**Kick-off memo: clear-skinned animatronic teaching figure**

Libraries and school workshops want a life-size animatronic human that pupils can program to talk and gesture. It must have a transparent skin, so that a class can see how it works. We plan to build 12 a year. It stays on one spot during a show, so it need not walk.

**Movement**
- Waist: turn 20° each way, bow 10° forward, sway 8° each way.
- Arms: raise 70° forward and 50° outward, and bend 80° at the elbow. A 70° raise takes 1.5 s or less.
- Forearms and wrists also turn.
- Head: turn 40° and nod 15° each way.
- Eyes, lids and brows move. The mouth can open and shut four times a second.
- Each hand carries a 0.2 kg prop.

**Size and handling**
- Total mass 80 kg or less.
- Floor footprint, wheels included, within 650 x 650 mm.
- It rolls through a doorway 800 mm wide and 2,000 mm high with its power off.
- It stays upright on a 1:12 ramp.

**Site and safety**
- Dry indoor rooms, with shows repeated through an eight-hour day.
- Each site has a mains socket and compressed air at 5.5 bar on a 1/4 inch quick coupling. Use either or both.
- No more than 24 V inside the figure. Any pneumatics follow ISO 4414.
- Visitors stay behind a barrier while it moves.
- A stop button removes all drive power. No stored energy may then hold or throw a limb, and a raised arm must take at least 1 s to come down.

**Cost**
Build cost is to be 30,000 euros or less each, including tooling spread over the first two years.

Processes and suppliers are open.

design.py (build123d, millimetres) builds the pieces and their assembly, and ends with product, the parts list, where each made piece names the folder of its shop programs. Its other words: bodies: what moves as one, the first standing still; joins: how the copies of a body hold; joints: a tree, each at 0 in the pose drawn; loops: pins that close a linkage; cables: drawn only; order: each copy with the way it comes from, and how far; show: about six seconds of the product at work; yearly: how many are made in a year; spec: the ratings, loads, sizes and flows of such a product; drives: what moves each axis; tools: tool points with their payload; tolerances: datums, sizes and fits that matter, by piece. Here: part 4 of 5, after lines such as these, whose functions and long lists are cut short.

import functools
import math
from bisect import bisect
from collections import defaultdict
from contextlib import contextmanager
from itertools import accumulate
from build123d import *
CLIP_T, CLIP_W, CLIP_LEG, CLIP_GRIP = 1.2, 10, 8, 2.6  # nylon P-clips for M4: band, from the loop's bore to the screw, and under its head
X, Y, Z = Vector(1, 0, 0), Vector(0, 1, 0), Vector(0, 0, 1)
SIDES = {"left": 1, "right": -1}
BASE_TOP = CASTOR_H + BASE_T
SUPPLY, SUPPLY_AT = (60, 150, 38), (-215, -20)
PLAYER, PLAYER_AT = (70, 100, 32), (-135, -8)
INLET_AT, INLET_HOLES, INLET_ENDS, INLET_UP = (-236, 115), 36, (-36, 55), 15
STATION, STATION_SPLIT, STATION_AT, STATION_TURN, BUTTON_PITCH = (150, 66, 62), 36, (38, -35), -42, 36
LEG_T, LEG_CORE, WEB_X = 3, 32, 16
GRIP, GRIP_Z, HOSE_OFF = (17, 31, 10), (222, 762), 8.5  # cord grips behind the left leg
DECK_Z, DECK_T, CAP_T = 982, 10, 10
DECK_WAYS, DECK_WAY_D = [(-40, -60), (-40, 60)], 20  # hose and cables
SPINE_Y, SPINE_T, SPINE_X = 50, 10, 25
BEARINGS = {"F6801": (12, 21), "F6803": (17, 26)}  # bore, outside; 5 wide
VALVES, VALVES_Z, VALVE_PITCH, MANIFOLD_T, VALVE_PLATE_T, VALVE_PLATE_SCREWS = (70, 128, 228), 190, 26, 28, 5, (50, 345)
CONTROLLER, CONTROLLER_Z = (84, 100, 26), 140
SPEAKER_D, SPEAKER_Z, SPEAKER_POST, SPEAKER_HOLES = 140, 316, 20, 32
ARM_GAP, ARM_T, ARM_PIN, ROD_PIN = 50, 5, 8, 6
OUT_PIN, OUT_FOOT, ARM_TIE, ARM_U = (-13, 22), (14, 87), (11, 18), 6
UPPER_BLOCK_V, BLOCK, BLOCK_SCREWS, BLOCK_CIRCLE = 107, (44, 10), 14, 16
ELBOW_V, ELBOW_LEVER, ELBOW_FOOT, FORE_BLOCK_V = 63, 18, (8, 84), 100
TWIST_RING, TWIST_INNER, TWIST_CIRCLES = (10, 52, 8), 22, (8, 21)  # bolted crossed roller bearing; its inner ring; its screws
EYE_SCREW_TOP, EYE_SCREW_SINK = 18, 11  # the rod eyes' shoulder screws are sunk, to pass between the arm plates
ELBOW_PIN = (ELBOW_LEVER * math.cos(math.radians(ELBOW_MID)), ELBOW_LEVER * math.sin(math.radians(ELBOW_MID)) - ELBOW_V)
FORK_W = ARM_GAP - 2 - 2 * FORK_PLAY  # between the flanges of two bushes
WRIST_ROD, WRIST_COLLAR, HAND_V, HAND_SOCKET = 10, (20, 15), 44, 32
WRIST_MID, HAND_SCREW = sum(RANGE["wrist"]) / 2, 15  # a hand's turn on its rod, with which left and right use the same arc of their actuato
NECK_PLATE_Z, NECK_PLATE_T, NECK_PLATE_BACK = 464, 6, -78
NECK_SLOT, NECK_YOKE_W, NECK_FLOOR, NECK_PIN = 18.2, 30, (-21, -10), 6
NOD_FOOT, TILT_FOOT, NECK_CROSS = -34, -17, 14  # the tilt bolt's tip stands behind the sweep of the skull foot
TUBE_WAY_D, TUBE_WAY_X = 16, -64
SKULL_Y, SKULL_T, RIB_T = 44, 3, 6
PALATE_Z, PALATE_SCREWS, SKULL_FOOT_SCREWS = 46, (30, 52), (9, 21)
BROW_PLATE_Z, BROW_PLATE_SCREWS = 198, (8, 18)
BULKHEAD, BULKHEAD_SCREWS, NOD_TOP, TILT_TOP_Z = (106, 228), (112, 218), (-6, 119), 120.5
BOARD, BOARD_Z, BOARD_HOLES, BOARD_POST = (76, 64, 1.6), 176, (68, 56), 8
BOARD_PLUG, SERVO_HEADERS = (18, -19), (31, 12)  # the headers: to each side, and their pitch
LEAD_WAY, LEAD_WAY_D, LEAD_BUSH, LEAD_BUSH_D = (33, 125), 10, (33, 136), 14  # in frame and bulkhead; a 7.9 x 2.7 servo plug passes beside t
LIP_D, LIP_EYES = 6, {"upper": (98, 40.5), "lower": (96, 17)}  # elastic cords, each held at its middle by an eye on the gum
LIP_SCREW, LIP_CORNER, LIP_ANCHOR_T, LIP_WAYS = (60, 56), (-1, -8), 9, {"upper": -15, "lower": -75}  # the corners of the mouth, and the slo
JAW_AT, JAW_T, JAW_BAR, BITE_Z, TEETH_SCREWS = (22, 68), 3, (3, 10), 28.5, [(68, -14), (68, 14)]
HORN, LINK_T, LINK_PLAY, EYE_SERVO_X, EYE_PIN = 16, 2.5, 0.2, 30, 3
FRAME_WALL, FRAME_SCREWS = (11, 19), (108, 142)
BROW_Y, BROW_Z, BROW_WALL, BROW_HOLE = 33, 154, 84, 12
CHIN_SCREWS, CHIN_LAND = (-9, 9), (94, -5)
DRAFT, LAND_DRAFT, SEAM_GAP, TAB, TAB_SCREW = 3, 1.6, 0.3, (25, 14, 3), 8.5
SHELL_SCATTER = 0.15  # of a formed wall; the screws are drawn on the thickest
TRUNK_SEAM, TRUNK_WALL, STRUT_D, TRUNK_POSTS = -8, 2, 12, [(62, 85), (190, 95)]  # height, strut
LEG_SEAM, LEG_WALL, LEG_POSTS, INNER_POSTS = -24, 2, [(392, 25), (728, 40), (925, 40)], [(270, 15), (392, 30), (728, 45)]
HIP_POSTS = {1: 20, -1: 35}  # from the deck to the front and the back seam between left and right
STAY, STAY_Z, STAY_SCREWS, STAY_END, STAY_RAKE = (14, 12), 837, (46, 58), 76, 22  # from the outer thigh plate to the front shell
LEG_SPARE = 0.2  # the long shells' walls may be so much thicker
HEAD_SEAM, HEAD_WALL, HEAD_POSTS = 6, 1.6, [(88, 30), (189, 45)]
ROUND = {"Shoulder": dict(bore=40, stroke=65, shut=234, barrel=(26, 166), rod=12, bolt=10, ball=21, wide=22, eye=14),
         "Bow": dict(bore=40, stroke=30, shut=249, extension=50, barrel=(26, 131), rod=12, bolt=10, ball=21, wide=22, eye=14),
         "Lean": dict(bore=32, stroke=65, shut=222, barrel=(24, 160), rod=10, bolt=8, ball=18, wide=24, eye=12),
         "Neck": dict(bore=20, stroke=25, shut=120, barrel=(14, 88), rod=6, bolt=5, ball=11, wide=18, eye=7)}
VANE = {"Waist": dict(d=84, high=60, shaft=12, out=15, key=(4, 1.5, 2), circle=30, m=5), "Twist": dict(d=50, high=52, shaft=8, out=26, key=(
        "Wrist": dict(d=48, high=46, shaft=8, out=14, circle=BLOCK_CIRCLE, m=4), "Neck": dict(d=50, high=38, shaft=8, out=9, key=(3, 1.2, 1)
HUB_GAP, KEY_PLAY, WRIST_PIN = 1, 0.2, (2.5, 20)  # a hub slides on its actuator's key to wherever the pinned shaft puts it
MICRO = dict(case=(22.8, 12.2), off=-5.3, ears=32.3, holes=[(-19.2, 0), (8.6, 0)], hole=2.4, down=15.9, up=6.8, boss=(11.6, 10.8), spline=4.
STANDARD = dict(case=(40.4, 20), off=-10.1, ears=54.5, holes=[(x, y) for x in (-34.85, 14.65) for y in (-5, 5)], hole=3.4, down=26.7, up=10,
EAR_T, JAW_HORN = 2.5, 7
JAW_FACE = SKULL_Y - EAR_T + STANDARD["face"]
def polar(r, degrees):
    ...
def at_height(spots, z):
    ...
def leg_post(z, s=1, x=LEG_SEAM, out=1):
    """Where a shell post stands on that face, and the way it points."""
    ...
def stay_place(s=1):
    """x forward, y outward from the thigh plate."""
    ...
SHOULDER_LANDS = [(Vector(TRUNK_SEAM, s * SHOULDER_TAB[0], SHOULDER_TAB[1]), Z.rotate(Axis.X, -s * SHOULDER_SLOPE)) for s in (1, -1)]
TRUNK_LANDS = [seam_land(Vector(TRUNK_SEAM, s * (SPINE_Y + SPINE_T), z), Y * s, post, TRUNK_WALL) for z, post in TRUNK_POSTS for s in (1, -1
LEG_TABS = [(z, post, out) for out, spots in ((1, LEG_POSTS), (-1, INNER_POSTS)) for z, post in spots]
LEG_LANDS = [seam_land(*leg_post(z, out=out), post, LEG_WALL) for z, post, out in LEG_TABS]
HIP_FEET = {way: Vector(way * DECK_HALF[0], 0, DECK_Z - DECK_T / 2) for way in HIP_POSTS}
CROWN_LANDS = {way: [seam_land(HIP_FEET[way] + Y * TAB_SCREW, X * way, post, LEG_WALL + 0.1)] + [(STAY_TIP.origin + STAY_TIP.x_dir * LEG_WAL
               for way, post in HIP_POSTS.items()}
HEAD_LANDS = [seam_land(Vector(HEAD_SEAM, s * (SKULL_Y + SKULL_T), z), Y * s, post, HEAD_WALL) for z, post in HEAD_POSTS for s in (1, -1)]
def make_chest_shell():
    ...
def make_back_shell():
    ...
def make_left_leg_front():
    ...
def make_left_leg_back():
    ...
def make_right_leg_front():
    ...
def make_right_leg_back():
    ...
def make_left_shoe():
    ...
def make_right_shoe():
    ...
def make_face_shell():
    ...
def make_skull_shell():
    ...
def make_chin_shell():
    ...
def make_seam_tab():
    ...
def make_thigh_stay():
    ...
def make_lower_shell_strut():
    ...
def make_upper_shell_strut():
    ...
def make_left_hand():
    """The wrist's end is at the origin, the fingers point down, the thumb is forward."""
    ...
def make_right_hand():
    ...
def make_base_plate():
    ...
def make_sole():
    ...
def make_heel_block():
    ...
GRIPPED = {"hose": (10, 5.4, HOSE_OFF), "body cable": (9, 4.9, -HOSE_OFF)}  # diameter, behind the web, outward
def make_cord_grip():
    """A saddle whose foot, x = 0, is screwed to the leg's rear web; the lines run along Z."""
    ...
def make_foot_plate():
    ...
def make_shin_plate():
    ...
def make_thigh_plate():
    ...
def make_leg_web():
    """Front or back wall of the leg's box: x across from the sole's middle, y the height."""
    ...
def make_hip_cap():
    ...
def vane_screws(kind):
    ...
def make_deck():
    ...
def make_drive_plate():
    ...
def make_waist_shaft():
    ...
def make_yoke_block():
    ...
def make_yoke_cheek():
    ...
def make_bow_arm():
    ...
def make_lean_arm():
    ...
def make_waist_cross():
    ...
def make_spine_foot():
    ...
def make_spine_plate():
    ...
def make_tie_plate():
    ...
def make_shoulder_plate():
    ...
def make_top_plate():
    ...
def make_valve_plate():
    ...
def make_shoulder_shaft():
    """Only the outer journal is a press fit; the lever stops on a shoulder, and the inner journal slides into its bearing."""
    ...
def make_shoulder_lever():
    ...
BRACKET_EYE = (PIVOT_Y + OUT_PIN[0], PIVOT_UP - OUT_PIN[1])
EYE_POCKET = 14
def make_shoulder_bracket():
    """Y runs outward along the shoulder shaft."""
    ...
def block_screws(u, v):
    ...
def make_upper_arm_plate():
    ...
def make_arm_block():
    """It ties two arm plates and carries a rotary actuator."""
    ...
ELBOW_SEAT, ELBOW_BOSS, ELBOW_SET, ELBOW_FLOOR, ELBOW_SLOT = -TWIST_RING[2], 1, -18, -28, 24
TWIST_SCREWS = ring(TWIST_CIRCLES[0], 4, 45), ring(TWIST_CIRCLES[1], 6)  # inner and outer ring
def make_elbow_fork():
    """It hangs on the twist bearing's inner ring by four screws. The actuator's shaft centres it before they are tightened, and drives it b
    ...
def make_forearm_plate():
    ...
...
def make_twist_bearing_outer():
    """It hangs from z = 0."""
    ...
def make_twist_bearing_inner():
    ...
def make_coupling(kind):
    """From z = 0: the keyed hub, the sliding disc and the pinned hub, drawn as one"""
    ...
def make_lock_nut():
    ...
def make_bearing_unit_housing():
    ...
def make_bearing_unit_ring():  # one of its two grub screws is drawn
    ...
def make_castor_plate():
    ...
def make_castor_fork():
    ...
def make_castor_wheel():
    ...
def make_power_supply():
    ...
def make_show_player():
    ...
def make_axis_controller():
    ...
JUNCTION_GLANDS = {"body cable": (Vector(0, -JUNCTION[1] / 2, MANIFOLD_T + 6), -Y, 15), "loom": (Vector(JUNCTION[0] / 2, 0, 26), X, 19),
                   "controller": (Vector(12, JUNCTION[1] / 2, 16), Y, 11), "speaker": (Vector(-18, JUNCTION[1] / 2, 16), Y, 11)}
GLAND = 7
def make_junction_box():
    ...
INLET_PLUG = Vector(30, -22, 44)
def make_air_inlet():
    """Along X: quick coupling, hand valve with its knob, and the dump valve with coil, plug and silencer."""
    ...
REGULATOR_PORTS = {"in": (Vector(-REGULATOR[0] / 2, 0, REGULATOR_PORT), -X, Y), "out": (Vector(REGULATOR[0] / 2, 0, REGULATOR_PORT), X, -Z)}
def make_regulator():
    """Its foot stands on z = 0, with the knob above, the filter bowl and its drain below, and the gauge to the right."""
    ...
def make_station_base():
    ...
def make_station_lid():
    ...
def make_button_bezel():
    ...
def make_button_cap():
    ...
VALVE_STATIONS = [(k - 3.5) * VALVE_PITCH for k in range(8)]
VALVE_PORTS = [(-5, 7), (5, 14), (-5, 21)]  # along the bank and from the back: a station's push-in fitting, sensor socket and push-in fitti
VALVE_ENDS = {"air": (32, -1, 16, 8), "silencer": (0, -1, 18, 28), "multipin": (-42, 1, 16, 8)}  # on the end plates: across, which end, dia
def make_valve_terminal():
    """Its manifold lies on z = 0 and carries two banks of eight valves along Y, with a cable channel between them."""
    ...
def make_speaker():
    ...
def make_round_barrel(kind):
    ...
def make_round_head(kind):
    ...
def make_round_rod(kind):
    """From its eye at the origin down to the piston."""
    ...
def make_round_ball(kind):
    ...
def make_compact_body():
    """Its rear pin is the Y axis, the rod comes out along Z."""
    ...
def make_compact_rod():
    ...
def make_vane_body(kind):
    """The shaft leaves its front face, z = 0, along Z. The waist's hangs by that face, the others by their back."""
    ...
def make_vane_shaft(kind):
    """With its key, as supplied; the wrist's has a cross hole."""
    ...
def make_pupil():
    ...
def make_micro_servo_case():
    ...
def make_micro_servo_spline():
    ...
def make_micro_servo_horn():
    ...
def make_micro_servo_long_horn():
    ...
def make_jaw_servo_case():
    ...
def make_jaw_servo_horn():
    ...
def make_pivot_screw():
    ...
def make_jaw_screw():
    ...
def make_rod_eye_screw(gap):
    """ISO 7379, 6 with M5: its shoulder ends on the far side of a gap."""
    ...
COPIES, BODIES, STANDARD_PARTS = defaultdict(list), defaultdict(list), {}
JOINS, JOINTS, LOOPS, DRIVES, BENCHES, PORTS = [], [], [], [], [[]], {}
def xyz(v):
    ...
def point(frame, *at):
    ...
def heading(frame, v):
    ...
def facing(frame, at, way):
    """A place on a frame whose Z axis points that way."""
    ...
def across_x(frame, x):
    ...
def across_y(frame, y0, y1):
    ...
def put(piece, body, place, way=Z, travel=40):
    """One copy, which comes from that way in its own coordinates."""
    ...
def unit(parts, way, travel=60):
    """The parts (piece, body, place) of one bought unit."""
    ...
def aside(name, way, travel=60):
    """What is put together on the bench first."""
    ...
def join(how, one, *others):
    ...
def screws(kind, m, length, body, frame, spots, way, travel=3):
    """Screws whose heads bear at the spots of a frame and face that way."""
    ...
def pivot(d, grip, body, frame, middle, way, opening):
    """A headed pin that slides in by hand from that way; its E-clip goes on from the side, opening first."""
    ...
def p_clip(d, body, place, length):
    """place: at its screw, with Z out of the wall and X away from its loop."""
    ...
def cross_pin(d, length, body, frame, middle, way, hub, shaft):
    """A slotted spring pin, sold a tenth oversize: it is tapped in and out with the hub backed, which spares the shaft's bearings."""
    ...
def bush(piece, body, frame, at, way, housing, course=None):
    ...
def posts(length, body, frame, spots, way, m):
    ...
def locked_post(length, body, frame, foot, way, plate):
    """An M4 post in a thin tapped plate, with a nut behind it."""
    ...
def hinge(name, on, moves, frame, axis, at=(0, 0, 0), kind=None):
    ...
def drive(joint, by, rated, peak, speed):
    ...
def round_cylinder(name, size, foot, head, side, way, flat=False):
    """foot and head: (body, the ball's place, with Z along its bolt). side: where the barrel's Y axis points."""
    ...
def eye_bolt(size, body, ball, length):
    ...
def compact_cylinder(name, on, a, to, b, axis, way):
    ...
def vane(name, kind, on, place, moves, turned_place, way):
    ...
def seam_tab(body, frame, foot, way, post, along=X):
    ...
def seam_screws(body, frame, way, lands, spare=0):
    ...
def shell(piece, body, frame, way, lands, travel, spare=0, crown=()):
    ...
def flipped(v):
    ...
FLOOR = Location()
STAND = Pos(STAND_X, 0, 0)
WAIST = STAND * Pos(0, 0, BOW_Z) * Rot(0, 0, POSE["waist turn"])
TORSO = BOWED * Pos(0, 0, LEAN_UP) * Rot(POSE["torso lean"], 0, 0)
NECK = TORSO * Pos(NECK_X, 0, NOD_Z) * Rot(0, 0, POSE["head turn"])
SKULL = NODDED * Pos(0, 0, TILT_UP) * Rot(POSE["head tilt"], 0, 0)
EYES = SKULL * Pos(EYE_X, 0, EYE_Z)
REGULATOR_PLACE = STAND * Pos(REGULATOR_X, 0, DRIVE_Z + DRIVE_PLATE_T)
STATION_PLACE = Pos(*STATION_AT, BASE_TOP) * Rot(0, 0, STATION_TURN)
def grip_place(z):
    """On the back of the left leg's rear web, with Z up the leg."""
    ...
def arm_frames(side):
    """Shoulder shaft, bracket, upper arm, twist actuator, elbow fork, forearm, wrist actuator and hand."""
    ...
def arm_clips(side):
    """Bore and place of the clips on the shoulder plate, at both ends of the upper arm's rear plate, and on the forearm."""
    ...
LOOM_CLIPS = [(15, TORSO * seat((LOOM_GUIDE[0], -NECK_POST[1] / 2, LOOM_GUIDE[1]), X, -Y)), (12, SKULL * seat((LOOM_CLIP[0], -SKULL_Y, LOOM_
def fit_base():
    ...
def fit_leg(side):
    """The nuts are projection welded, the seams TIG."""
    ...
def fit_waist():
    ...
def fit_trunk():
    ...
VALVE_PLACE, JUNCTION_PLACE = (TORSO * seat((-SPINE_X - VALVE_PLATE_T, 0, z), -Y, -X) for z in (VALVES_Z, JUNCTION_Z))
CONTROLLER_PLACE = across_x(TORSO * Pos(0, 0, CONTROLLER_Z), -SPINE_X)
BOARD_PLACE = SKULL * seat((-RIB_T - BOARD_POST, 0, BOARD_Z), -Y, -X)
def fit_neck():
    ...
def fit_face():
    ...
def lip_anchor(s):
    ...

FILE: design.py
def fit_head():
    outside = SKULL_Y + SKULL_T
    put("Palate", "head", SKULL * Pos(0, 0, PALATE_Z))
    screws("Button screw", 4, 12, "head", SKULL, [(x, 0, PALATE_Z + RIB_T) for x in SKULL_FOOT_SCREWS], Z)
    put("Upper teeth", "head", SKULL, X)
    screws("Tapping screw", 2.9, 13, "head", SKULL, at_height(TEETH_SCREWS, PALATE_Z + RIB_T), Z)
    place = SKULL * seat((JAW_AT[0], EAR_T - SKULL_Y, JAW_AT[1]), -X, -Y)
    with aside("right skull plate", heading(SKULL, -Y)):
        put("Right skull plate", "head", across_y(SKULL, -SKULL_Y, -outside))
        servo = unit([("Jaw servo case", "head", place), ("Jaw servo horn", "jaw", place)], heading(place, -Z), 30)
        screws("Button screw", 3, 6, "head", place, at_height(STANDARD["holes"], 0), -Z)
        p_clip(LOOM_CLIPS[1][0], "head", LOOM_CLIPS[1][1], 6)
    put("Left skull plate", "head", across_y(SKULL, SKULL_Y, outside), -Z)

    def side_screws(spots, kind="Button screw", m=3, length=10):
        for s in (1, -1):
            screws(kind, m, length, "head", SKULL, [(x, s * outside, z) for x, z in spots], Y * s)

    side_screws([(x, PALATE_Z + RIB_T / 2) for x in PALATE_SCREWS])
    for z, post in HEAD_POSTS:
        for s in (1, -1):
            locked_post(post, "head", SKULL, Vector(HEAD_SEAM, s * outside, z), Y * s, SKULL_T)
    bulkhead = put("Skull bulkhead", "head", across_x(SKULL, -RIB_T), -Z, 70)
    for s in (1, -1):
        bush("Cable bush 14", "head", SKULL, (-RIB_T, s * LEAD_BUSH[0], LEAD_BUSH[1]), -X, bulkhead)
    side_screws([(-RIB_T / 2, z) for z in BULKHEAD_SCREWS])
    put("Brow plate", "head", SKULL * Pos(0, 0, BROW_PLATE_Z), X)
    side_screws([(x, BROW_PLATE_Z + RIB_T / 2) for x in BROW_PLATE_SCREWS])
    half = ROUND["Neck"]["wide"] / 2
    for axis, foot in (("tilt", facing(NECK, (TILT_FOOT, NECK_YOKE_W / 2 + half, 0), Y)), ("nod", facing(NECK, (NOD_FOOT, 0, 0), Y))):
        head = facing(SKULL, (-RIB_T - half, *NECK_TOPS[axis]), -X)
        parts = round_cylinder(f"head {axis}", "Neck", ("neck", foot), ("head", head), heading(NECK, -Y), heading(SKULL, -X))
        if axis == "nod":
            pivot(ROUND["Neck"]["bolt"], NECK_YOKE_W, "neck", NECK, (NOD_FOOT, 0, 0), -Y, X)
        else:
            eye_bolt("Neck", "neck", foot, 25)
        eye_bolt("Neck", "head", head, 25)
        drive(f"head {axis}", parts[::2][:2], *((3.4, 4.5) if axis == "nod" else (2.4, 3.2)), 80)
    posts(BOARD_POST, "head", SKULL, [(-RIB_T, y, BOARD_Z + z) for y, z in BOARD_SCREWS], -X, 3)
    put("Servo board", "head", BOARD_PLACE)
    screws("Button screw", 3, 6, "head", BOARD_PLACE, at_height(BOARD_SCREWS, BOARD[2]), Z)
    with aside("face", heading(SKULL, X), 90):
        fit_face()
    side_screws([(sum(FRAME_WALL) / 2, z) for z in FRAME_SCREWS], "Tapping screw", 2.9, 9.5)
    with aside("jaw", heading(SKULL, X), 110):
        put("Jaw", "jaw", SKULL)
        put("Lower teeth", "jaw", SKULL, X)
        screws("Tapping screw", 2.9, 13, "jaw", SKULL, at_height(TEETH_SCREWS, JAW_BAR[0]), -Z)
        put("Chin shell", "jaw", SKULL, X, 70)
        screws("Tapping screw", 2.9, 9.5, "jaw", SKULL, [(CHIN_LAND[0] + SHELL_SCATTER, y, CHIN_LAND[1]) for y in CHIN_SCREWS], X)
    screws("Button screw", 3, 6, "jaw", SKULL, [(JAW_AT[0], -JAW_FACE - JAW_T, JAW_AT[1] + s * JAW_HORN) for s in (1, -1)], -Y)
    put("Jaw screw", "head", facing(SKULL, (JAW_AT[0], outside, JAW_AT[1]), Y), travel=25)
    put("Thin nut M4", "head", facing(SKULL, (JAW_AT[0], SKULL_Y, JAW_AT[1]), -Y), travel=8)
    for s in (1, -1):
        put("Lip anchor", "head", lip_anchor(s), Y * s, 15)
        screws("Button screw", 3, 12, "head", lip_anchor(s), [(0, s * LIP_ANCHOR_T / 2, 0)], Y * s)
    hinge("jaw", "head", "jaw", SKULL, Y, (JAW_AT[0], 0, JAW_AT[1]), "jaw")
    drive("jaw", servo, 0.7, 2, 250)


def fit_arm(side):
    s, (_, sided, upper, twister, fork, fore, wrist, hand) = SIDES[side], arm_frames(side)
    shoulder, arm, elbow, forearm, palm = (f"{side} {link}" for link in ("shoulder", "upper arm", "elbow fork", "forearm", "hand"))
    down, half, wide, clips = Rot(180, 0, 0), ARM_GAP / 2, ARM_GAP + 2 * ARM_T, arm_clips(side)
    pinned = hand * Rot(0, 0, -s * WRIST_MID)

    def plate_screws(body, frame, spots, way):
        """Some of them also hold a clip."""
        for spot in spots:
            if clip := next((c for c in clips if (c[1].position - point(frame, spot)).length < 0.1), None):
                p_clip(clip[0], body, clip[1], 14)
            else:
                screws("Button screw", 4, 12, body, frame, [spot], way)

    def eye_screw(body, frame, middle, way, gap):
        put(f"Shoulder screw {ROD_PIN}x{EYE_SCREW_TOP + gap // 2}", body, facing(frame, Vector(middle) - way * (gap / 2), way), travel=50)

    with aside(arm, heading(upper, -Z), 40):
        put("Arm block", arm, upper * Pos(0, ARM_U, -UPPER_BLOCK_V - BLOCK[1]))
        motor = vane(f"{side} arm twist", "Twist", arm, twister * down, elbow, fork * Rot(0, 0, -90) * down, Z)
        screws("Button screw", 4, 18, arm, upper * Pos(0, ARM_U, 0), at_height(vane_screws("Twist"), -UPPER_BLOCK_V), Z)
        unit([("Twist bearing outer ring", arm, twister), ("Twist bearing inner ring", elbow, fork)], heading(fork, -Z), 35)
        screws("Cap screw", 3, 10, arm, twister, at_height(TWIST_SCREWS[1], 3.3 - TWIST_RING[2]), -Z)
        for way, x in ((1, half), (-1, -half - ARM_T)):
            put("Upper arm plate", arm, across_x(upper, x), Z * way)
            if way > 0:
                put("Arm tie", arm, facing(upper, (half, ARM_TIE[0], -ARM_TIE[1]), -X), travel=10)
            plate_screws(arm, upper, [(way * wide / 2, u, z) for u, z in (*block_screws(ARM_U, UPPER_BLOCK_V), (ARM_TIE[0], -ARM_TIE[1]))], X * way)
        foot, head = (0, OUT_FOOT[0], -OUT_FOOT[1]), (0, *BRACKET_EYE)
        parts = compact_cylinder(f"{side} arm out", arm, point(upper, foot), shoulder, point(sided, head), heading(upper, -X), heading(upper, -Y))
        pivot(ROD_PIN, wide, arm, upper, foot, X * s, -Y)
    eye_screw(shoulder, sided, head, X, EYE_POCKET)
    pivot(ARM_PIN, wide, arm, upper, (0, 0, 0), X * s, -Z)
    hinge(f"{side} arm out", shoulder, arm, upper, X, kind="arm out")
    drive(f"{side} arm out", parts, 7, 8.8, 70)
    hinge(f"{side} arm twist", arm, elbow, twister, Z * -s, kind="arm twist")
    drive(f"{side} arm twist", motor, 3, 3.7, 90)

    with aside(elbow, heading(fork, -Z), 30):
        knuckle = put("Elbow fork", elbow, fork)
        for way in (1, -1):
            bush("Bush 8", elbow, fork, (0, way * FORK_W / 2, -ELBOW_V), Y * way, knuckle)
    screws("Cap screw", 3, 25, elbow, fork, at_height(TWIST_SCREWS[0], ELBOW_FLOOR), -Z)
    screws("Cap screw", 6, 20, elbow, fork, [(0, -VANE["Twist"]["shaft"] / 2 - VANE["Twist"]["key"][1] - 20, ELBOW_SET)], -Y)  # it takes the play out of the key
    with aside(forearm, heading(fore, -Z), 40):
        put("Arm block", forearm, fore * Pos(0, 0, -FORE_BLOCK_V - BLOCK[1]) * Rot(0, 0, 90))
        motor = vane(f"{side} wrist", "Wrist", forearm, wrist * down, palm, pinned * down, Z)
        screws("Button screw", 4, 18, forearm, fore, at_height(vane_screws("Wrist"), -FORE_BLOCK_V), Z)
        cross_pin(*WRIST_PIN, palm, pinned, (0, 0, -WRIST_PIN_V), X, put("Wrist rod", palm, pinned, -Z, 20), motor[1])
        for way in (1, -1):
            put("Forearm plate", forearm, across_y(fore, way * half, way * wide / 2), Z * -way)
            plate_screws(forearm, fore, [(x, way * wide / 2, z) for x, z in block_screws(0, FORE_BLOCK_V)], Y * way)
        foot, head = (ELBOW_FOOT[0], 0, -ELBOW_FOOT[1]), (ELBOW_PIN[0], 0, ELBOW_PIN[1])
        parts = compact_cylinder(f"{side} elbow", forearm, point(fore, foot), elbow, point(fork, head), heading(fore, Y), heading(fore, X))
        pivot(ROD_PIN, wide, forearm, fore, foot, Y * s, -X)
    eye_screw(elbow, fork, head, Y, ELBOW_SLOT)
    pivot(ARM_PIN, wide, forearm, fore, (0, 0, 0), Y * s, -X)
    hinge(f"{side} elbow", elbow, forearm, fore, -Y, kind="elbow")
    drive(f"{side} elbow", parts, 3.8, 5, 100)

    put(f"{side.title()} hand", palm, hand * Pos(0, 0, -HAND_V), -Z, 45)
    screws("Cap screw", 3, 16, palm, pinned, [(-HAND_SCREW, 0, -HAND_V - HAND_SOCKET / 2)], -X)
    hinge(f"{side} wrist", forearm, palm, wrist, Z * s, kind="wrist")
    drive(f"{side} wrist", motor, 1, 1.5, 120)


def fit_shells():
    for z in GRIP_Z:
        put("Cord grip", "stand", grip_place(z), -X)
        screws("Button screw", 3, 20, "stand", grip_place(z), [(-GRIP[0], 0, 0)], -X)
    for way, post in HIP_POSTS.items():
        posts(post, "stand", STAND, [HIP_FEET[way]], X * way, 4)
        seam_tab("stand", STAND, HIP_FEET[way], X * way, post, Y)
    for s in (1, -1):
        for z, post, out in LEG_TABS:
            locked_post(post, "stand", STAND, *leg_post(z, s, out=out), LEG_T)
            seam_tab("stand", STAND, *leg_post(z, s, out=out), post)
        put("Thigh stay", "stand", STAND * stay_place(s), Y, 15)
        screws("Button screw", 4, 16, "stand", STAND * stay_place(s), [(x, STAY[1], 0) for x in STAY_SCREWS], Y)
    for side, s in SIDES.items():
        sided = lambda lands: lands if s > 0 else [(flipped(middle), flipped(normal)) for middle, normal in lands]
        for half, way, travel in (("front", 1, 130), ("back", -1, 110)):
            shell(f"{side.title()} leg {half}", "stand", STAND, way, sided(LEG_LANDS), travel, LEG_SPARE, sided(CROWN_LANDS[way]))
    for body, frame, seam, y, spots in (("torso", TORSO, TRUNK_SEAM, SPINE_Y + SPINE_T, TRUNK_POSTS), ("head", SKULL, HEAD_SEAM, SKULL_Y + SKULL_T, HEAD_POSTS)):
        for z, post in spots:
            for s in (1, -1):
                seam_tab(body, frame, Vector(seam, s * y, z), Y * s, post)
    shell("Chest shell", "torso", TORSO, 1, TRUNK_LANDS[:-len(SHOULDER_LANDS)], 140)
    for middle, normal in SHOULDER_LANDS:  # these two tabs only tie chest and back
        put("Seam tab", "torso", TORSO * seat(middle - normal * (TRUNK_WALL + TAB[2]), X, normal), -X, 20)
    seam_screws("torso", TORSO, 1, SHOULDER_LANDS)
    shell("Back shell", "torso", TORSO, -1, TRUNK_LANDS, 140)
    shell("Face shell", "head", SKULL, 1, HEAD_LANDS, 140)
    shell("Skull shell", "head", SKULL, -1, HEAD_LANDS, 140)
    for side, s in SIDES.items():
        stem = SKULL * Pos(BROW_WALL, s * BROW_Y, BROW_Z)
        join("press", put(f"{side.title()} brow", f"{side} brow", stem, X), f"Micro servo spline-{list(SIDES).index(side) + 1}")
        screws("Cap screw", 2, 6, f"{side} brow", stem, [(BROW_SCREW, 0, 0)], X, travel=40)


fit_base()
for each_side in SIDES:
    fit_leg(each_side)
fit_waist()
fit_trunk()
fit_neck()
fit_head()
for each_side in SIDES:
    fit_arm(each_side)
fit_shells()
DRIVEN = [each["joint"] for each in DRIVES]
for each in JOINTS:
    if each["name"] in DRIVEN:
        each["after"] = {name: 0 for name in DRIVEN if name != each["name"]}

# ================================================================ hoses and cables
CABLES = []
STRANDS = [(4, "black rubber"), (3, "dark grey plastic"), (4, "black rubber")]  # each actuator's tube, sensor lead and tube
PACKED = {4: (6.3, 2.3), 3: (5.3, 1.8), 2: (4.6, 1.6), 1: (2.1, 2.9)}  # the strands of so many axes in a round bundle: the tubes' circle and the leads'
CORE_D, CORES = 1.3, {1: "#e07818 plastic", 0: "#c02020 plastic", -1: "#5a3018 plastic"}  # a servo's lead: pulse, 6 V, ground
ARM_AXES = ["arm out", "arm twist", "elbow", "wrist"]
BANKS = {1: ["waist turn", *(f"left {axis}" for axis in ("arm forward", *ARM_AXES)), "head turn", "head tilt"],
         -1: ["torso lean", "torso bow", *(f"right {axis}" for axis in ("arm forward", *ARM_AXES)), "head nod"]}  # from the bottom up
# Service loops hang free from hold to hold. Each stop is a place and the way the line runs there; where there are two alike, it is the left one's.
AIR_LOOP = [((-84, -74, 1048), (-3, 5, 8)), ((-38, -4, 8), (4, -2, 9))]  # the green hose swings in toward the waist's axes inside the trunk
BODY_LOOP = (6, 87, -20), (-3, 3, 9)  # the body cable bows forward, beside the bow axis
WAIST_LOOP = (15, 95, -13), (4, -8, -5)  # the waist actuator's lines bow forward with it
LEAN_LOOP = [((-105, -91, 165), (5, -2, 9)), ((-69, -128, 169), (2, -5, -9))]  # the lean cylinder's lines arch over behind it
LOOM_LOOP = [((-94, -108, 253), (-5, 2, -7)), ((-132, -37, 225), (-1, 9, 3))]  # the loom hangs between valves and back shell
NECK_LOOP = (-118, 83, 290), (-9, -5, 5)  # the nod and tilt lines, behind the valves
SHOULDER_LOOP = [((-100, 191, 6), (-1, -3, 11)), ((-46, -10, 10), (8, 1, -9))]  # the arm's bundle stands out behind the shoulder
ELBOW_LOOP = [((-49, -49, -146), (-7, -4, -1)), ((-29, -9, -27), (7, 4, -4))]  # it swings inboard of the twist actuator and back in behind the elbow
EYE_LOOP = (1, 29, 102), (-4, 6, -7)  # the lead of the servo that rides on the eye cradle

def via(body, frame, *spots):
    return [(body, point(frame, spot)) for spot in spots]


def plug(body, frame, at, way):
    """A cable's end, and the way the cable leaves it."""
    return body, point(frame, at), heading(frame, way).normalized()


def in_loop(body, frame, stop, beside=(0, 0, 0), s=1):
    """A stop of a service loop for the strand that lies so far beside its middle, on the side s."""
    at, way = Vector(stop[0]) + Vector(beside), Vector(stop[1])
    return plug(body, frame, (at.X, s * at.Y, at.Z), (way.X, s * way.Y, way.Z))


def through_clip(body, clip, way):
    """Into a P-clip and out of it, toward that way."""
    d, place = clip
    along = heading(place, Y) * math.copysign(1, heading(place, Y).dot(way))
    return [(body, point(place, -d / 2 - CLIP_LEG, 0, d / 2 + CLIP_T) + along * (end * CLIP_W / 2), along) for end in (-1, 1)]


def steered(stops):
    """A stop without a direction of its own takes that of the arc through its neighbours."""
    runs = [b[1] - a[1] for a, b in zip(stops, stops[1:])]
    return [stop if len(stop) > 2 else (*stop, (runs[k - 1] / runs[k - 1].length ** 2 + runs[k] / runs[k].length ** 2).normalized()) for k, stop in enumerate(stops)]


def cable(d, finish, start, way, end):
    CABLES.append({"d": d, "finish": finish, "through": [[body, xyz(at), xyz(along)] for body, at, along in steered([start, *way, (*end[:2], -end[2])])]})


def plumb(name, route, finish=None):
    """Two tubes and a sensor lead from an axis's station on the valve terminal. route(j, z) lays strand j = -1, 0, 1 from a station at height z."""
    s = 1 if name in BANKS[1] else -1
    station = VALVE_STATIONS[BANKS[s].index(name)]
    for j, (d, colour), (along, up), end in zip((-1, 0, 1), STRANDS, VALVE_PORTS, PORTS[name]):
        cable(d, finish or colour, plug("torso", VALVE_PLACE, (-s * (VALVES[1] / 2 + GLAND), station + along, up), X * -s), route(j, VALVES_Z + station + along), end)


def before(name, j, gap):
    """A point in line with a fitting."""
    body, at, way = PORTS[name][j + 1]
    return [(body, at + way * gap)]


def gland(name):
    at, way, _ = JUNCTION_GLANDS[name]
    return plug("torso", JUNCTION_PLACE, at + way * GLAND, way)


def terminal(name):
    x, end, _, length = VALVE_ENDS[name]
    return plug("torso", VALVE_PLACE, (x, end * (VALVES[2] / 2 + length), MANIFOLD_T / 2), Y * end)


def socket_of(body, place, size, x, end):
    return plug(body, place, (20 * x, end * (size[1] / 2 + 8), size[2] / 2), Y * end)


def wire_base():
    on_base, on_stand = functools.partial(via, "stand", FLOOR), functools.partial(via, "stand", STAND)
    supply, player = (functools.partial(socket_of, "stand", Pos(*at, BASE_TOP), size) for at, size in ((SUPPLY_AT, SUPPLY), (PLAYER_AT, PLAYER)))
    inlet, (x, y) = Pos(*INLET_AT, BASE_TOP), DECK_WAYS[1]
    regulator = {name: plug("stand", REGULATOR_PLACE, at + out * 6 + way * 10, way) for name, (at, out, way) in REGULATOR_PORTS.items()}

    def leg(line):
        _, behind, off = GRIPPED[line]
        low, high = ([plug("stand", grip_place(z), (-behind, off, up), Z) for up in (-9, 24)] for z in GRIP_Z)
        return low + via("stand", grip_place(LEG_POSTS[0][0]), (-behind - 1, off * 0.7, 0)) + via("stand", grip_place(GRIP_Z[1]), (-behind, off * 0.8, -40)) + high

    cable(10, "#f0a030 rubber", plug("stand", inlet, (INLET_ENDS[0], 0, INLET_UP), -X), [plug("stand", FLOOR, (-362, 115, 97), -X)]
          + on_base((-410, 122, 84), (-480, 160, 22), (-550, 190, 6), (-623, 256, 5.5), (-646, 342, 5), (-620, 438, 5)),
          plug("stand", FLOOR, (-470, 530, 5), (-4, -1, 0)))
    cable(10, "#f0a030 rubber", plug("stand", inlet, (INLET_ENDS[1], 0, INLET_UP), X), on_base((-152, 121, 108), (-132, 147, 166)) + leg("hose")
          + on_stand((-49, 110, 835), (-50, 71, 864), (-30, 50, 863), (26, 68, 854), (42, 72, 878), (43, 42, 915)), regulator["in"])
    cable(8, "#10885a rubber", regulator["out"], on_stand((72, -14, 878), (40, -48, 860), (-14, -60, 866), (x - 4, -y, 916)) + [plug("stand", STAND, (x, -y, DECK_Z - DECK_T / 2), Z)]
          + [plug("stand", STAND, *AIR_LOOP[0]), plug("torso", TORSO, *AIR_LOOP[1])], terminal("air"))
    cable(9, "black rubber", player(1, 1), on_base((-115, 80, 110), (-118, 117, 168)) + leg("body cable") + on_stand((-48, 88, 870), (x - 5, y + 7, 940))
          + [plug("stand", STAND, (x, y + 3.9, DECK_Z - DECK_T / 2), Z), plug("waist", WAIST, *BODY_LOOP)]
          + [plug("torso", VALVE_PLACE, (0, -VALVES[2] / 2, JUNCTION_GLANDS["body cable"][0].Z), Y)], gland("body cable"))
    cable(4, "dark grey plastic", player(-1, 1), on_base((-166, 68, 108), (-196, 72, 123)), plug("stand", inlet, INLET_PLUG, -Y))
    cable(7, "black rubber", supply(1, -1), on_base((-195, -120, 101), (-166, -148, 98), (-139, -131, 96)), player(-1, -1))
    cable(7, "black rubber", supply(-1, -1), on_base((-262, -132, 104), (-311, -95, 108), (-328, -8, 104), (-300, 52, 116), (-245, 68, 138), (-170, 62, 140), (-60, 80, 100), (40, 84, 88), (150, 94, 86),
                                                     (205, 70, 86), (208, 10, 86), (160, -66, 86), (132, -150, 86), (118, -240, 88), (108, -300, 80), (96, -360, 16)), plug("stand", FLOOR, (70, -440, 3.5), (1, 4, 0)))
    cable(5, "#c8c4d0 plastic", plug("stand", STATION_PLACE, (-STATION[0] / 2 - 16, 0, STATION_SPLIT / 2), -X),
          on_base((-46, 62, 122), (15, 132, 146), (126, 146, 128), (240, 95, 125), (304, 19, 125), (306, -57, 122), (257, -97, 112), (168, -88, 96), (118, -30, 86), (76, 46, 86), (10, 78, 94), (-52, 58, 88),
                  (-76, 0, 86), (-67, -74, 91), (-93, -90, 97)), player(1, -1))


def plumb_trunk():
    on, (x, y) = functools.partial(via, "torso", TORSO), DECK_WAYS[1]
    controller, up = functools.partial(socket_of, "torso", CONTROLLER_PLACE, CONTROLLER), heading(TORSO, Z)
    cable(5, "black rubber", gland("controller"), on((-41, -16, 362), (-18, -32, 362), (-10, -35, 351), (-16, -22, 272)), controller(-1, 1))
    cable(6, "dark grey plastic", terminal("multipin"), on((-43, 45, 339), (-27, 30, 364), (-12, 11, 357), (-13, 17, 270)), controller(1, 1))
    cable(4, "black rubber", gland("speaker"), on((-38, 16, 363), (-3, 15, 362)), plug("torso", TORSO, (23, 26, SPEAKER_Z + 34), (-1, 0, 0.8)))
    # The loom is clamped in the skull and slides in its guide on the neck post, from its loop in the trunk.
    cable(12, "black rubber", gland("loom"), [plug("torso", TORSO, *stop) for stop in LOOM_LOOP]
          + through_clip("torso", LOOM_CLIPS[0], up) + [plug("torso", TORSO, (-59, -29, 466), (0, -5, 9))]
          + through_clip("head", LOOM_CLIPS[1], up) + via("head", SKULL, (-36, -33, 93), (-43, -25, 121)), plug("head", BOARD_PLACE, (*BOARD_PLUG, 15), (0, -1, 1)))
    plumb("waist turn", lambda j, z: [in_loop("waist", WAIST, WAIST_LOOP, (-5 * j, 0, 2 * j))]
          + [plug("stand", STAND, (x - 3.6 * j, y - 4.4 + 0.6 * abs(j), DECK_Z - DECK_T / 2), -Z)] + via("stand", STAND, (-52 - 3 * j, 34, 926)))
    plumb("torso lean", lambda j, z: [in_loop("torso", TORSO, LEAN_LOOP[0], (-j, -4 * j, j)), in_loop("torso lean barrel", TORSO, LEAN_LOOP[1], (-5 * j, -3 * j, -j))]
          + before("torso lean", j, 16))
    plumb("torso bow", lambda j, z: on((-24 - 3 * j, -94 - 4 * j, z + 3 * j), (13, -74, z + 4 * j), (26, -65, z + 4 * j), (42, -40, z - 6 + 4 * j)) + before("torso bow", j, 22))
    for side, s in SIDES.items():
        over = lambda j: [plug("torso", TORSO, (at, s * 96 + 6.5 * j, z), way) for at, z, way in ((-27, 202, Z), (-11, 218, X), (5, 202, -Z))]  # over the shell's strut, and down behind the cylinder
        plumb(f"{side} arm forward", lambda j, z: on((-42 - 8 * j, s * 100 + 6 * j, z + 14)) + over(j))
    plumb("head turn", lambda j, z: on((-46 - 6 * j, 93, z + 20), (-52 - 4 * j, 80, 332), (-40 - 2 * j, 44, 391 + 8 * j)))
    for name, s in (("head nod", -1), ("head tilt", 1)):  # these slide through their bush, from their loop in the trunk
        spot = lambda j: (TUBE_WAY_X - 3.8 * j, s * (3.4 - 1.2 * abs(j)))
        plumb(name, lambda j, z: [in_loop("torso", TORSO, NECK_LOOP, (-4 * j, -5 * j, 0), s)]
              + [plug("torso", TORSO, (*spot(j), NECK_PLATE_Z + rise), Z) for rise in (-20, 8)] + via("neck", NECK, (-39 - 2 * j, 24 - 2 * j, 6 + 3 * j)) * (s > 0))


def plumb_arm(side):
    """One bundle from clip to clip, with one service loop for both axes of the shoulder and one for twist and elbow."""
    s, (shaft, _, upper, _, _, fore, wrist, _), clips = SIDES[side], arm_frames(side), arm_clips(side)
    arm, forearm, ahead = f"{side} upper arm", f"{side} forearm", upper * Rot(0, 0, 90 - 90 * s)
    on = lambda body, frame, *spots: via(body, frame, *((x, s * y, z) for x, y, z in spots))
    down = heading(upper, -Z)
    spans = [[plug("torso", TORSO, (-41, s * 108, 275), (0.3, s * 0.7, 0.7))] + through_clip("torso", clips[0], heading(TORSO, Y * s))
             + [in_loop(f"{side} shoulder", shaft, SHOULDER_LOOP[0], s=s), in_loop(arm, ahead, SHOULDER_LOOP[1], s=s)] + through_clip(arm, clips[1], down),
             through_clip(arm, clips[2], down),
             [in_loop(arm, ahead, ELBOW_LOOP[0], s=s), in_loop(forearm, fore, ELBOW_LOOP[1], s=s)],
             through_clip(forearm, clips[3], heading(fore, -Z))]  # one axis leaves the bundle at the end of each
    line, rings, across = steered([stop for span in spans for stop in span]), [], heading(TORSO, X)
    for (body, at, along), left in zip(line, (k for k, span in enumerate(spans) for _ in span)):
        across = (across - along * across.dot(along)).normalized()
        rings.append((body, at, along, across, along.cross(across) * s, left))

    def strand(k, j, z):
        stops = on("torso", TORSO, (-46 - 6 * j, 88 + (231 - z) / 10, z + 9)) * (z < 235)
        for body, at, along, u, v, left in rings:
            if left <= k:
                count = len(spans) - left
                a, b = polar(PACKED[count][j == 0], (360 * (k - left) + 90 * j) / count)
                stops.append((body, at + u * a + v * b, along))
        return stops

    tails = {"arm out": lambda j: on(arm, ahead, (-47, -15, -63 - 4 * j * s), (-37 - 3 * j * s, -45 - 3 * j * s, -59 - 3 * j * s), (-7 - 8 * j * s, -39, -50)),
             "arm twist": lambda j: [], "elbow": lambda j: [],
             "wrist": lambda j: on(forearm, wrist, (-30 + 4.4 * j, -50 - 3 * j, 10), (-30 + 4.4 * j, -26 - 4 * j, -16 - 3 * j))}
    for k, axis in enumerate(ARM_AXES):
        plumb(f"{side} {axis}", lambda j, z: strand(k, j, z) + tails[axis](j), "#c02830 plastic" if (axis, side) == ("wrist", "left") else None)


def wire_face():
    on, (y, z), (bush_y, bush_z) = functools.partial(via, "head", SKULL), LEAD_WAY, LEAD_BUSH
    rear = lambda place, body="head": plug(body, place, (MICRO["off"] - MICRO["case"][0] / 2, 0, -12), -X)
    ends = {(-1, 1): (on((10, -y, z + 1)), plug("head", SKULL, (EYE_SERVO_X - MICRO["case"][1] / 2, -y, z - 2), -X)),
            (1, 1): (on((10, y, z + 1)), plug("head", SKULL, (EYE_SERVO_X - MICRO["case"][1] / 2, y + 2, z - 2), -X)),
            (-1, 0): (on((5, -y + 2, z), (5, -y + 6, 94)), plug("head", SKULL, (JAW_AT[0] - 10.1, -22, JAW_AT[1]), (-1, 0, 0.6))),
            (1, 0): (on((5, y - 2, z)) + [plug("head", SKULL, *EYE_LOOP)], rear(EYES * YAW_SERVO, "eye cradle"))}
    for side, s in SIDES.items():
        ends[s, 2] = on((5, s * y, bush_z + 10), (14, s * y, BROW_Z + 4), (48, s * 29, BROW_Z + 2)), plug("head", SKULL * BROW_SERVOS[side], (MICRO["off"], 0, -MICRO["down"]), -Z)
    for (s, k), (way, (body, end, out)) in ends.items():
        way = on((-42 - 2 * k, s * (bush_y - 1), BOARD_Z - 24 + 6 * k), (-28 - 2 * k, s * bush_y, bush_z + 1 - k), (-RIB_T / 2, s * bush_y, bush_z + 2 * (k - 1))) + way
        for core, colour in CORES.items():
            header = plug("head", BOARD_PLACE, (-s * SERVO_HEADERS[0], SERVO_HEADERS[1] * (k - 1) + 2.54 * core, 14), Z)
            beside = heading(SKULL, Y) * (CORE_D * core)
            cable(CORE_D, colour, header, [(link, at + beside, *along) for link, at, *along in way], (body, end + heading(SKULL, Z).cross(-out).normalized() * (CORE_D * core), out))


def string_lips():
    """Elastic cords from corner to corner of the mouth: the lower one stretches with the jaw."""
    for name, body, cheek in (("upper", "head", (86, 38, 43)), ("lower", "jaw", (76, 42, 25))):
        way, (x, z) = X.rotate(Axis.Y, -LIP_WAYS[name]), LIP_EYES[name]
        start, end = (plug("head", lip_anchor(s), Vector(LIP_CORNER[0], 0, LIP_CORNER[1]) + way * (LIP_MOUTH - 3), way) for s in (1, -1))
        left, right = (via(body, SKULL, (cheek[0], s * cheek[1], cheek[2])) for s in (1, -1))
        cable(LIP_D, "#f0ece8 rubber", start, [*left, plug(body, SKULL, (x, 0, z), -Y), *right], end)


wire_base()
plumb_trunk()
for each_side in SIDES:
    plumb_arm(each_side)
wire_face()
string_lips()


def placed(piece, shape):
    return [place * shape for place in COPIES[piece]]


if __name__ == "__main__":
    assembly = Compound(children=[
        *placed("Base plate", make_base_plate()),  # Base plate
        *placed("Sole", make_sole()),  # Sole
        *placed("Foot plate", make_foot_plate()),  # Foot plate
        *placed("Left shoe", make_left_shoe()),  # Left shoe
        *placed("Shin plate", make_shin_plate()),  # Shin plate
        *placed("Leg web", make_leg_web()),  # Leg web
        *placed("Heel block", make_heel_block()),  # Heel block
        *placed("Thigh plate", make_thigh_plate()),  # Thigh plate
        *placed("Hip cap", make_hip_cap()),  # Hip cap
        *placed("Right shoe", make_right_shoe()),  # Right shoe
        *placed("Deck", make_deck()),  # Deck
        *placed("Waist shaft", make_waist_shaft()),  # Waist shaft
        *placed("Drive plate", make_drive_plate()),  # Drive plate
        *placed("Yoke block", make_yoke_block()),  # Yoke block
        *placed("Yoke cheek", make_yoke_cheek()),  # Yoke cheek
        *placed("Waist cross", make_waist_cross()),  # Waist cross
        *placed("Bow arm", make_bow_arm()),  # Bow arm
        *placed("Lean arm", make_lean_arm()),  # Lean arm
        *placed("Spine foot", make_spine_foot()),  # Spine foot
        *placed("Spine plate", make_spine_plate()),  # Spine plate
        *placed("Lower shell strut", make_lower_shell_strut()),  # Lower shell strut
        *placed("Upper shell strut", make_upper_shell_strut()),  # Upper shell strut
        *placed("Tie plate", make_tie_plate()),  # Tie plate
        *placed("Top plate", make_top_plate()),  # Top plate
        *placed("Neck post", make_neck_post()),  # Neck post
        *placed("Shoulder plate", make_shoulder_plate()),  # Shoulder plate
        *placed("Shoulder lever", make_shoulder_lever()),  # Shoulder lever
        *placed("Shoulder shaft", make_shoulder_shaft()),  # Shoulder shaft
        *placed("Shoulder bracket", make_shoulder_bracket()),  # Shoulder bracket
        *placed("Valve plate", make_valve_plate()),  # Valve plate
        *placed("Neck shaft", make_neck_shaft()),  # Neck shaft
        *placed("Neck plate", make_neck_plate()),  # Neck plate
        *placed("Neck collar", make_neck_collar()),  # Neck collar
        *placed("Neck ring", make_neck_ring()),  # Neck ring
        *placed("Neck yoke", make_neck_yoke()),  # Neck yoke
        *placed("Neck cross", make_neck_cross()),  # Neck cross
        *placed("Skull foot", make_skull_foot()),  # Skull foot
        *placed("Palate", make_palate()),  # Palate
        *placed("Upper teeth", make_upper_teeth()),  # Upper teeth
        *placed("Right skull plate", make_right_skull_plate()),  # Right skull plate
        *placed("Left skull plate", make_left_skull_plate()),  # Left skull plate
        *placed("Skull bulkhead", make_skull_bulkhead()),  # Skull bulkhead
        *placed("Brow plate", make_brow_plate()),  # Brow plate
        *placed("Servo board", make_servo_board()),  # Servo board
        *placed("Face frame", make_face_frame()),  # Face frame
        *placed("Eye cradle", make_eye_cradle()),  # Eye cradle
        *placed("Eye tie bar", make_eye_tie_bar()),  # Eye tie bar
        *placed("Eye link", make_eye_link()),  # Eye link
        *placed("Eyelids", make_eyelids()),  # Eyelids
        *placed("Eyeball", make_eyeball()),  # Eyeball
        *placed("Jaw", make_jaw()),  # Jaw
        *placed("Lower teeth", make_lower_teeth()),  # Lower teeth
        *placed("Lip anchor", make_lip_anchor()),  # Lip anchor
        *placed("Chin shell", make_chin_shell()),  # Chin shell
        *placed("Arm block", make_arm_block()),  # Arm block
        *placed("Upper arm plate", make_upper_arm_plate()),  # Upper arm plate
        *placed("Elbow fork", make_elbow_fork()),  # Elbow fork
        *placed("Forearm plate", make_forearm_plate()),  # Forearm plate
        *placed("Wrist rod", make_wrist_rod()),  # Wrist rod
        *placed("Left hand", make_left_hand()),  # Left hand
        *placed("Right hand", make_right_hand()),  # Right hand
        *placed("Cord grip", make_cord_grip()),  # Cord grip
        *placed("Seam tab", make_seam_tab()),  # Seam tab
        *placed("Thigh stay", make_thigh_stay()),  # Thigh stay
        *placed("Left leg front", make_left_leg_front()),  # Left leg front
        *placed("Left leg back", make_left_leg_back()),  # Left leg back
        *placed("Right leg front", make_right_leg_front()),  # Right leg front
        *placed("Right leg back", make_right_leg_back()),  # Right leg back
        *placed("Chest shell", make_chest_shell()),  # Chest shell
        *placed("Back shell", make_back_shell()),  # Back shell
        *placed("Face shell", make_face_shell()),  # Face shell
        *placed("Skull shell", make_skull_shell()),  # Skull shell
        *placed("Left brow", make_left_brow()),  # Left brow
        *placed("Right brow", make_right_brow()),  # Right brow
        *placed("Castor plate", make_castor_plate()),  # Castor plate
        *placed("Castor fork", make_castor_fork()),  # Castor fork
        *placed("Castor wheel", make_castor_wheel()),  # Castor wheel
        *placed("Power supply", make_power_supply()),  # Power supply
        *placed("Show player", make_show_player()),  # Show player
        *placed("Air inlet", make_air_inlet()),  # Air inlet
        *placed("Station base", make_station_base()),  # Station base
        *placed("Station lid", make_station_lid()),  # Station lid
        *placed("Button bezel", make_button_bezel()),  # Button bezel
        *placed("Amber button", make_button_cap()),  # Amber button
        *placed("Red button", make_button_cap()),  # Red button
        *placed("Green button", make_button_cap()),  # Green button
        *placed("Thin nut M4", make_nut(4, 7, 2.2)),  # Thin nut M4
        *placed("Weld nut M6", make_weld_nut()),  # Weld nut M6
        *placed("Cable bush 20", make_flanged_bush(18, 11, 23)),  # Cable bush 20
        *placed("Bearing unit housing", make_bearing_unit_housing()),  # Bearing unit housing
        *placed("Bearing unit ring", make_bearing_unit_ring()),  # Bearing unit ring
        *placed("Washer M10", make_ring(10.5, 20, 2)),  # Washer M10
        *placed("Lock nut M10", make_lock_nut()),  # Lock nut M10
        *placed("Waist actuator body", make_vane_body("Waist")),  # Waist actuator body
        *placed("Waist actuator shaft", make_vane_shaft("Waist")),  # Waist actuator shaft
        *placed("Regulator", make_regulator()),  # Regulator
        *placed("Waist coupling", make_coupling("Waist")),  # Waist coupling
        *placed("Neck coupling", make_coupling("Neck")),  # Neck coupling
        *placed("Cable tie mount", make_tie_mount()),  # Cable tie mount
        *placed("Bush 12", make_flanged_bush(12, 12, 20)),  # Bush 12
        *placed("Buffer", make_buffer()),  # Buffer
        *placed("Bearing F6803 outer ring", make_bearing_outer(*BEARINGS["F6803"])),  # Bearing F6803 outer ring
        *placed("Bearing F6803 inner ring", make_bearing_inner(BEARINGS["F6803"][0])),  # Bearing F6803 inner ring
        *placed("Neck actuator body", make_vane_body("Neck")),  # Neck actuator body
        *placed("Neck actuator shaft", make_vane_shaft("Neck")),  # Neck actuator shaft
        *placed("Large washer M6", make_ring(6.4, 18, 1.6)),  # Large washer M6
        *placed("Bush 8", make_flanged_bush(8, 10, 15)),  # Bush 8
        *placed("Spacer sleeve", make_ring(10.5, 20, 25)),  # Spacer sleeve
        *placed("Shoulder cylinder barrel", make_round_barrel("Shoulder")),  # Shoulder cylinder barrel
        *placed("Shoulder cylinder head", make_round_head("Shoulder")),  # Shoulder cylinder head
        *placed("Shoulder cylinder rod", make_round_rod("Shoulder")),  # Shoulder cylinder rod
        *placed("Shoulder cylinder ball", make_round_ball("Shoulder")),  # Shoulder cylinder ball
        *placed("Bow cylinder barrel", make_round_barrel("Bow")),  # Bow cylinder barrel
        *placed("Bow cylinder head", make_round_head("Bow")),  # Bow cylinder head
        *placed("Bow cylinder rod", make_round_rod("Bow")),  # Bow cylinder rod
        *placed("Bow cylinder ball", make_round_ball("Bow")),  # Bow cylinder ball
        *placed("Lean cylinder barrel", make_round_barrel("Lean")),  # Lean cylinder barrel
        *placed("Lean cylinder head", make_round_head("Lean")),  # Lean cylinder head
        *placed("Lean cylinder rod", make_round_rod("Lean")),  # Lean cylinder rod
        *placed("Lean cylinder ball", make_round_ball("Lean")),  # Lean cylinder ball
        *placed("Speaker", make_speaker()),  # Speaker
        *placed("Valve terminal", make_valve_terminal()),  # Valve terminal
        *placed("Axis controller", make_axis_controller()),  # Axis controller
        *placed("Junction box", make_junction_box()),  # Junction box
        *placed("Cable bush 16", make_flanged_bush(14, 7, 19)),  # Cable bush 16
        *placed("Bearing F6801 outer ring", make_bearing_outer(*BEARINGS["F6801"])),  # Bearing F6801 outer ring
        *placed("Bearing F6801 inner ring", make_bearing_inner(BEARINGS["F6801"][0])),  # Bearing F6801 inner ring
        *placed("Neck shim", make_ring(12.1, 18, 1.9)),  # Neck shim
        *placed("Bush 6", make_flanged_bush(6, 6, 12)),  # Bush 6
        *placed("Jaw servo case", make_jaw_servo_case()),  # Jaw servo case
        *placed("Jaw servo horn", make_jaw_servo_horn()),  # Jaw servo horn
        *placed("Cable bush 14", make_flanged_bush(LEAD_BUSH_D - 2, 7, 16)),  # Cable bush 14
        *placed("Neck cylinder barrel", make_round_barrel("Neck")),  # Neck cylinder barrel
        *placed("Neck cylinder head", make_round_head("Neck")),  # Neck cylinder head
        *placed("Neck cylinder rod", make_round_rod("Neck")),  # Neck cylinder rod
        *placed("Neck cylinder ball", make_round_ball("Neck")),  # Neck cylinder ball
        *placed("Micro servo case", make_micro_servo_case()),  # Micro servo case
        *placed("Micro servo horn", make_micro_servo_horn()),  # Micro servo horn
        *placed("Micro servo long horn", make_micro_servo_long_horn()),  # Micro servo long horn
        *placed("Pivot screw", make_pivot_screw()),  # Pivot screw
        *placed("Pupil", make_pupil()),  # Pupil
        *placed("Micro servo spline", make_micro_servo_spline()),  # Micro servo spline
        *placed("Jaw screw", make_jaw_screw()),  # Jaw screw
        *placed("Twist actuator body", make_vane_body("Twist")),  # Twist actuator body
        *placed("Twist actuator shaft", make_vane_shaft("Twist")),  # Twist actuator shaft
        *placed("Twist bearing outer ring", make_twist_bearing_outer()),  # Twist bearing outer ring
        *placed("Twist bearing inner ring", make_twist_bearing_inner()),  # Twist bearing inner ring
        *placed("Arm tie", make_arm_tie()),  # Arm tie
        *placed("Shoulder screw 6x25", make_rod_eye_screw(EYE_POCKET)),  # Shoulder screw 6x25
        *placed("Shoulder screw 6x30", make_rod_eye_screw(ELBOW_SLOT)),  # Shoulder screw 6x30
        *placed("Compact cylinder body", make_compact_body()),  # Compact cylinder body
        *placed("Compact cylinder rod", make_compact_rod()),  # Compact cylinder rod
        *placed("Wrist actuator body", make_vane_body("Wrist")),  # Wrist actuator body
        *placed("Wrist actuator shaft", make_vane_shaft("Wrist")),  # Wrist actuator shaft
        *placed("Button screw M3x6", make_button_screw(3, 6)),  # Button screw M3x6
        *placed("Button screw M3x10", make_button_screw(3, 10)),  # Button screw M3x10
        *placed("Button screw M3x12", make_button_screw(3, 12)),  # Button screw M3x12
        *placed("Button screw M3x20", make_button_screw(3, 20)),  # Button screw M3x20
        *placed("Button screw M4x6", make_button_screw(4, 6)),  # Button screw M4x6
        *placed("Button screw M4x10", make_button_screw(4, 10)),  # Button screw M4x10
        *placed("Button screw M4x12", make_button_screw(4, 12)),  # Button screw M4x12
        *placed("Button screw M4x14", make_button_screw(4, 14)),  # Button screw M4x14
        *placed("Button screw M4x16", make_button_screw(4, 16)),  # Button screw M4x16
        *placed("Button screw M4x18", make_button_screw(4, 18)),  # Button screw M4x18
        *placed("Button screw M5x14", make_button_screw(5, 14)),  # Button screw M5x14
        *placed("Button screw M5x16", make_button_screw(5, 16)),  # Button screw M5x16
        *placed("Button screw M5x20", make_button_screw(5, 20)),  # Button screw M5x20
        *placed("Button screw M6x12", make_button_screw(6, 12)),  # Button screw M6x12
        *placed("Cap screw M2x6", make_cap_screw(2, 6)),  # Cap screw M2x6
        *placed("Cap screw M3x10", make_cap_screw(3, 10)),  # Cap screw M3x10
        *placed("Cap screw M3x16", make_cap_screw(3, 16)),  # Cap screw M3x16
        *placed("Cap screw M3x25", make_cap_screw(3, 25)),  # Cap screw M3x25
        *placed("Cap screw M4x8", make_cap_screw(4, 8)),  # Cap screw M4x8
        *placed("Cap screw M4x12", make_cap_screw(4, 12)),  # Cap screw M4x12
        *placed("Cap screw M4x18", make_cap_screw(4, 18)),  # Cap screw M4x18
        *placed("Cap screw M4x25", make_cap_screw(4, 25)),  # Cap screw M4x25
        *placed("Cap screw M5x20", make_cap_screw(5, 20)),  # Cap screw M5x20
        *placed("Cap screw M5x25", make_cap_screw(5, 25)),  # Cap screw M5x25
        *placed("Cap screw M6x16", make_cap_screw(6, 16)),  # Cap screw M6x16
        *placed("Cap screw M6x20", make_cap_screw(6, 20)),  # Cap screw M6x20
        *placed("Cap screw M8x20", make_cap_screw(8, 20)),  # Cap screw M8x20
        *placed("Cap screw M8x25", make_cap_screw(8, 25)),  # Cap screw M8x25
        *placed("Cap screw M8x30", make_cap_screw(8, 30)),  # Cap screw M8x30
        *placed("Cap screw M8x35", make_cap_screw(8, 35)),  # Cap screw M8x35
        *placed("Cap screw M8x40", make_cap_screw(8, 40)),  # Cap screw M8x40
        *placed("Cap screw M10x35", make_cap_screw(10, 35)),  # Cap screw M10x35
        *placed("Cap screw M10x55", make_cap_screw(10, 55)),  # Cap screw M10x55
        *placed("Cap screw M10x60", make_cap_screw(10, 60)),  # Cap screw M10x60
        *placed("Countersunk screw M4x10", make_countersunk_screw(4, 10)),  # Countersunk screw M4x10
        *placed("Countersunk screw M8x20", make_countersunk_screw(8, 20)),  # Countersunk screw M8x20
        *placed("Dowel pin 3x36", make_dowel_pin(3, 36)),  # Dowel pin 3x36
        *placed("Dowel pin 4x16", make_dowel_pin(4, 16)),  # Dowel pin 4x16
        *placed("Dowel pin 6x36", make_dowel_pin(6, 36)),  # Dowel pin 6x36
        *placed("E-clip 4", make_e_clip(6)),  # E-clip 4
        *placed("E-clip 6", make_e_clip(8)),  # E-clip 6
        *placed("E-clip 9", make_e_clip(12)),  # E-clip 9
        *placed("Hexagon post M3x8", make_hex_post(3, 8)),  # Hexagon post M3x8
        *placed("Hexagon post M4x15", make_hex_post(4, 15)),  # Hexagon post M4x15
        *placed("Hexagon post M4x20", make_hex_post(4, 20)),  # Hexagon post M4x20
        *placed("Hexagon post M4x25", make_hex_post(4, 25)),  # Hexagon post M4x25
        *placed("Hexagon post M4x30", make_hex_post(4, 30)),  # Hexagon post M4x30
        *placed("Hexagon post M4x35", make_hex_post(4, 35)),  # Hexagon post M4x35
        *placed("Hexagon post M4x40", make_hex_post(4, 40)),  # Hexagon post M4x40
        *placed("Hexagon post M4x45", make_hex_post(4, 45)),  # Hexagon post M4x45
        *placed("Hexagon post M6x75", make_hex_post(6, 75)),  # Hexagon post M6x75
        *placed("P-clip 9", make_p_clip(9)),  # P-clip 9
        *placed("P-clip 12", make_p_clip(12)),  # P-clip 12
        *placed("P-clip 15", make_p_clip(15)),  # P-clip 15
        *placed("P-clip 17", make_p_clip(17)),  # P-clip 17

        *placed("Pivot pin 5x30", make_pivot_pin(5, 30)),  # Pivot pin 5x30
        *placed("Pivot pin 6x26", make_pivot_pin(6, 26)),  # Pivot pin 6x26
        *placed("Pivot pin 6x31", make_pivot_pin(6, 31)),  # Pivot pin 6x31
        *placed("Pivot pin 6x60", make_pivot_pin(6, 60)),  # Pivot pin 6x60
        *placed("Pivot pin 8x60", make_pivot_pin(8, 60)),  # Pivot pin 8x60
        *placed("Pivot pin 12x45", make_pivot_pin(12, 45)),  # Pivot pin 12x45
        *placed("Pivot pin 12x89", make_pivot_pin(12, 89)),  # Pivot pin 12x89
        *placed("Set screw M3x4", make_set_screw(3, 4)),  # Set screw M3x4
        *placed("Set screw M4x6", make_set_screw(4, 6)),  # Set screw M4x6
        *placed("Set screw M5x10", make_set_screw(5, 10)),  # Set screw M5x10
        *placed("Set screw M6x5", make_set_screw(6, 5)),  # Set screw M6x5
        *placed("Set screw M6x6", make_set_screw(6, 6)),  # Set screw M6x6
        *placed("Spring pin 2.5x20", make_spring_pin(2.5, 20)),  # Spring pin 2.5x20
        *placed("Spring pin 3x24", make_spring_pin(3, 24)),  # Spring pin 3x24
        *placed("Spring pin 3x30", make_spring_pin(3, 30)),  # Spring pin 3x30
        *placed("Spring pin 4x36", make_spring_pin(4, 36)),  # Spring pin 4x36
        *placed("Spring pin 5x30", make_spring_pin(5, 30)),  # Spring pin 5x30
        *placed("Spring pin 5x45", make_spring_pin(5, 45)),  # Spring pin 5x45
        *placed("Spring pin 8x50", make_spring_pin(8, 50)),  # Spring pin 8x50
        *placed("Tapping screw 2.2x6.5", make_tapping_screw(2.2, 6.5)),  # Tapping screw 2.2x6.5
        *placed("Tapping screw 2.9x9.5", make_tapping_screw(2.9, 9.5)),  # Tapping screw 2.9x9.5
        *placed("Tapping screw 2.9x13", make_tapping_screw(2.9, 13)),  # Tapping screw 2.9x13
    ])

STEEL, STAINLESS, TURNED, ALU = "mild steel S235", "stainless steel 304", "stainless steel 303", "aluminium 6061-T6"
BLACK, SATIN, BRIGHT = "black paint", "aluminium", "stainless steel"
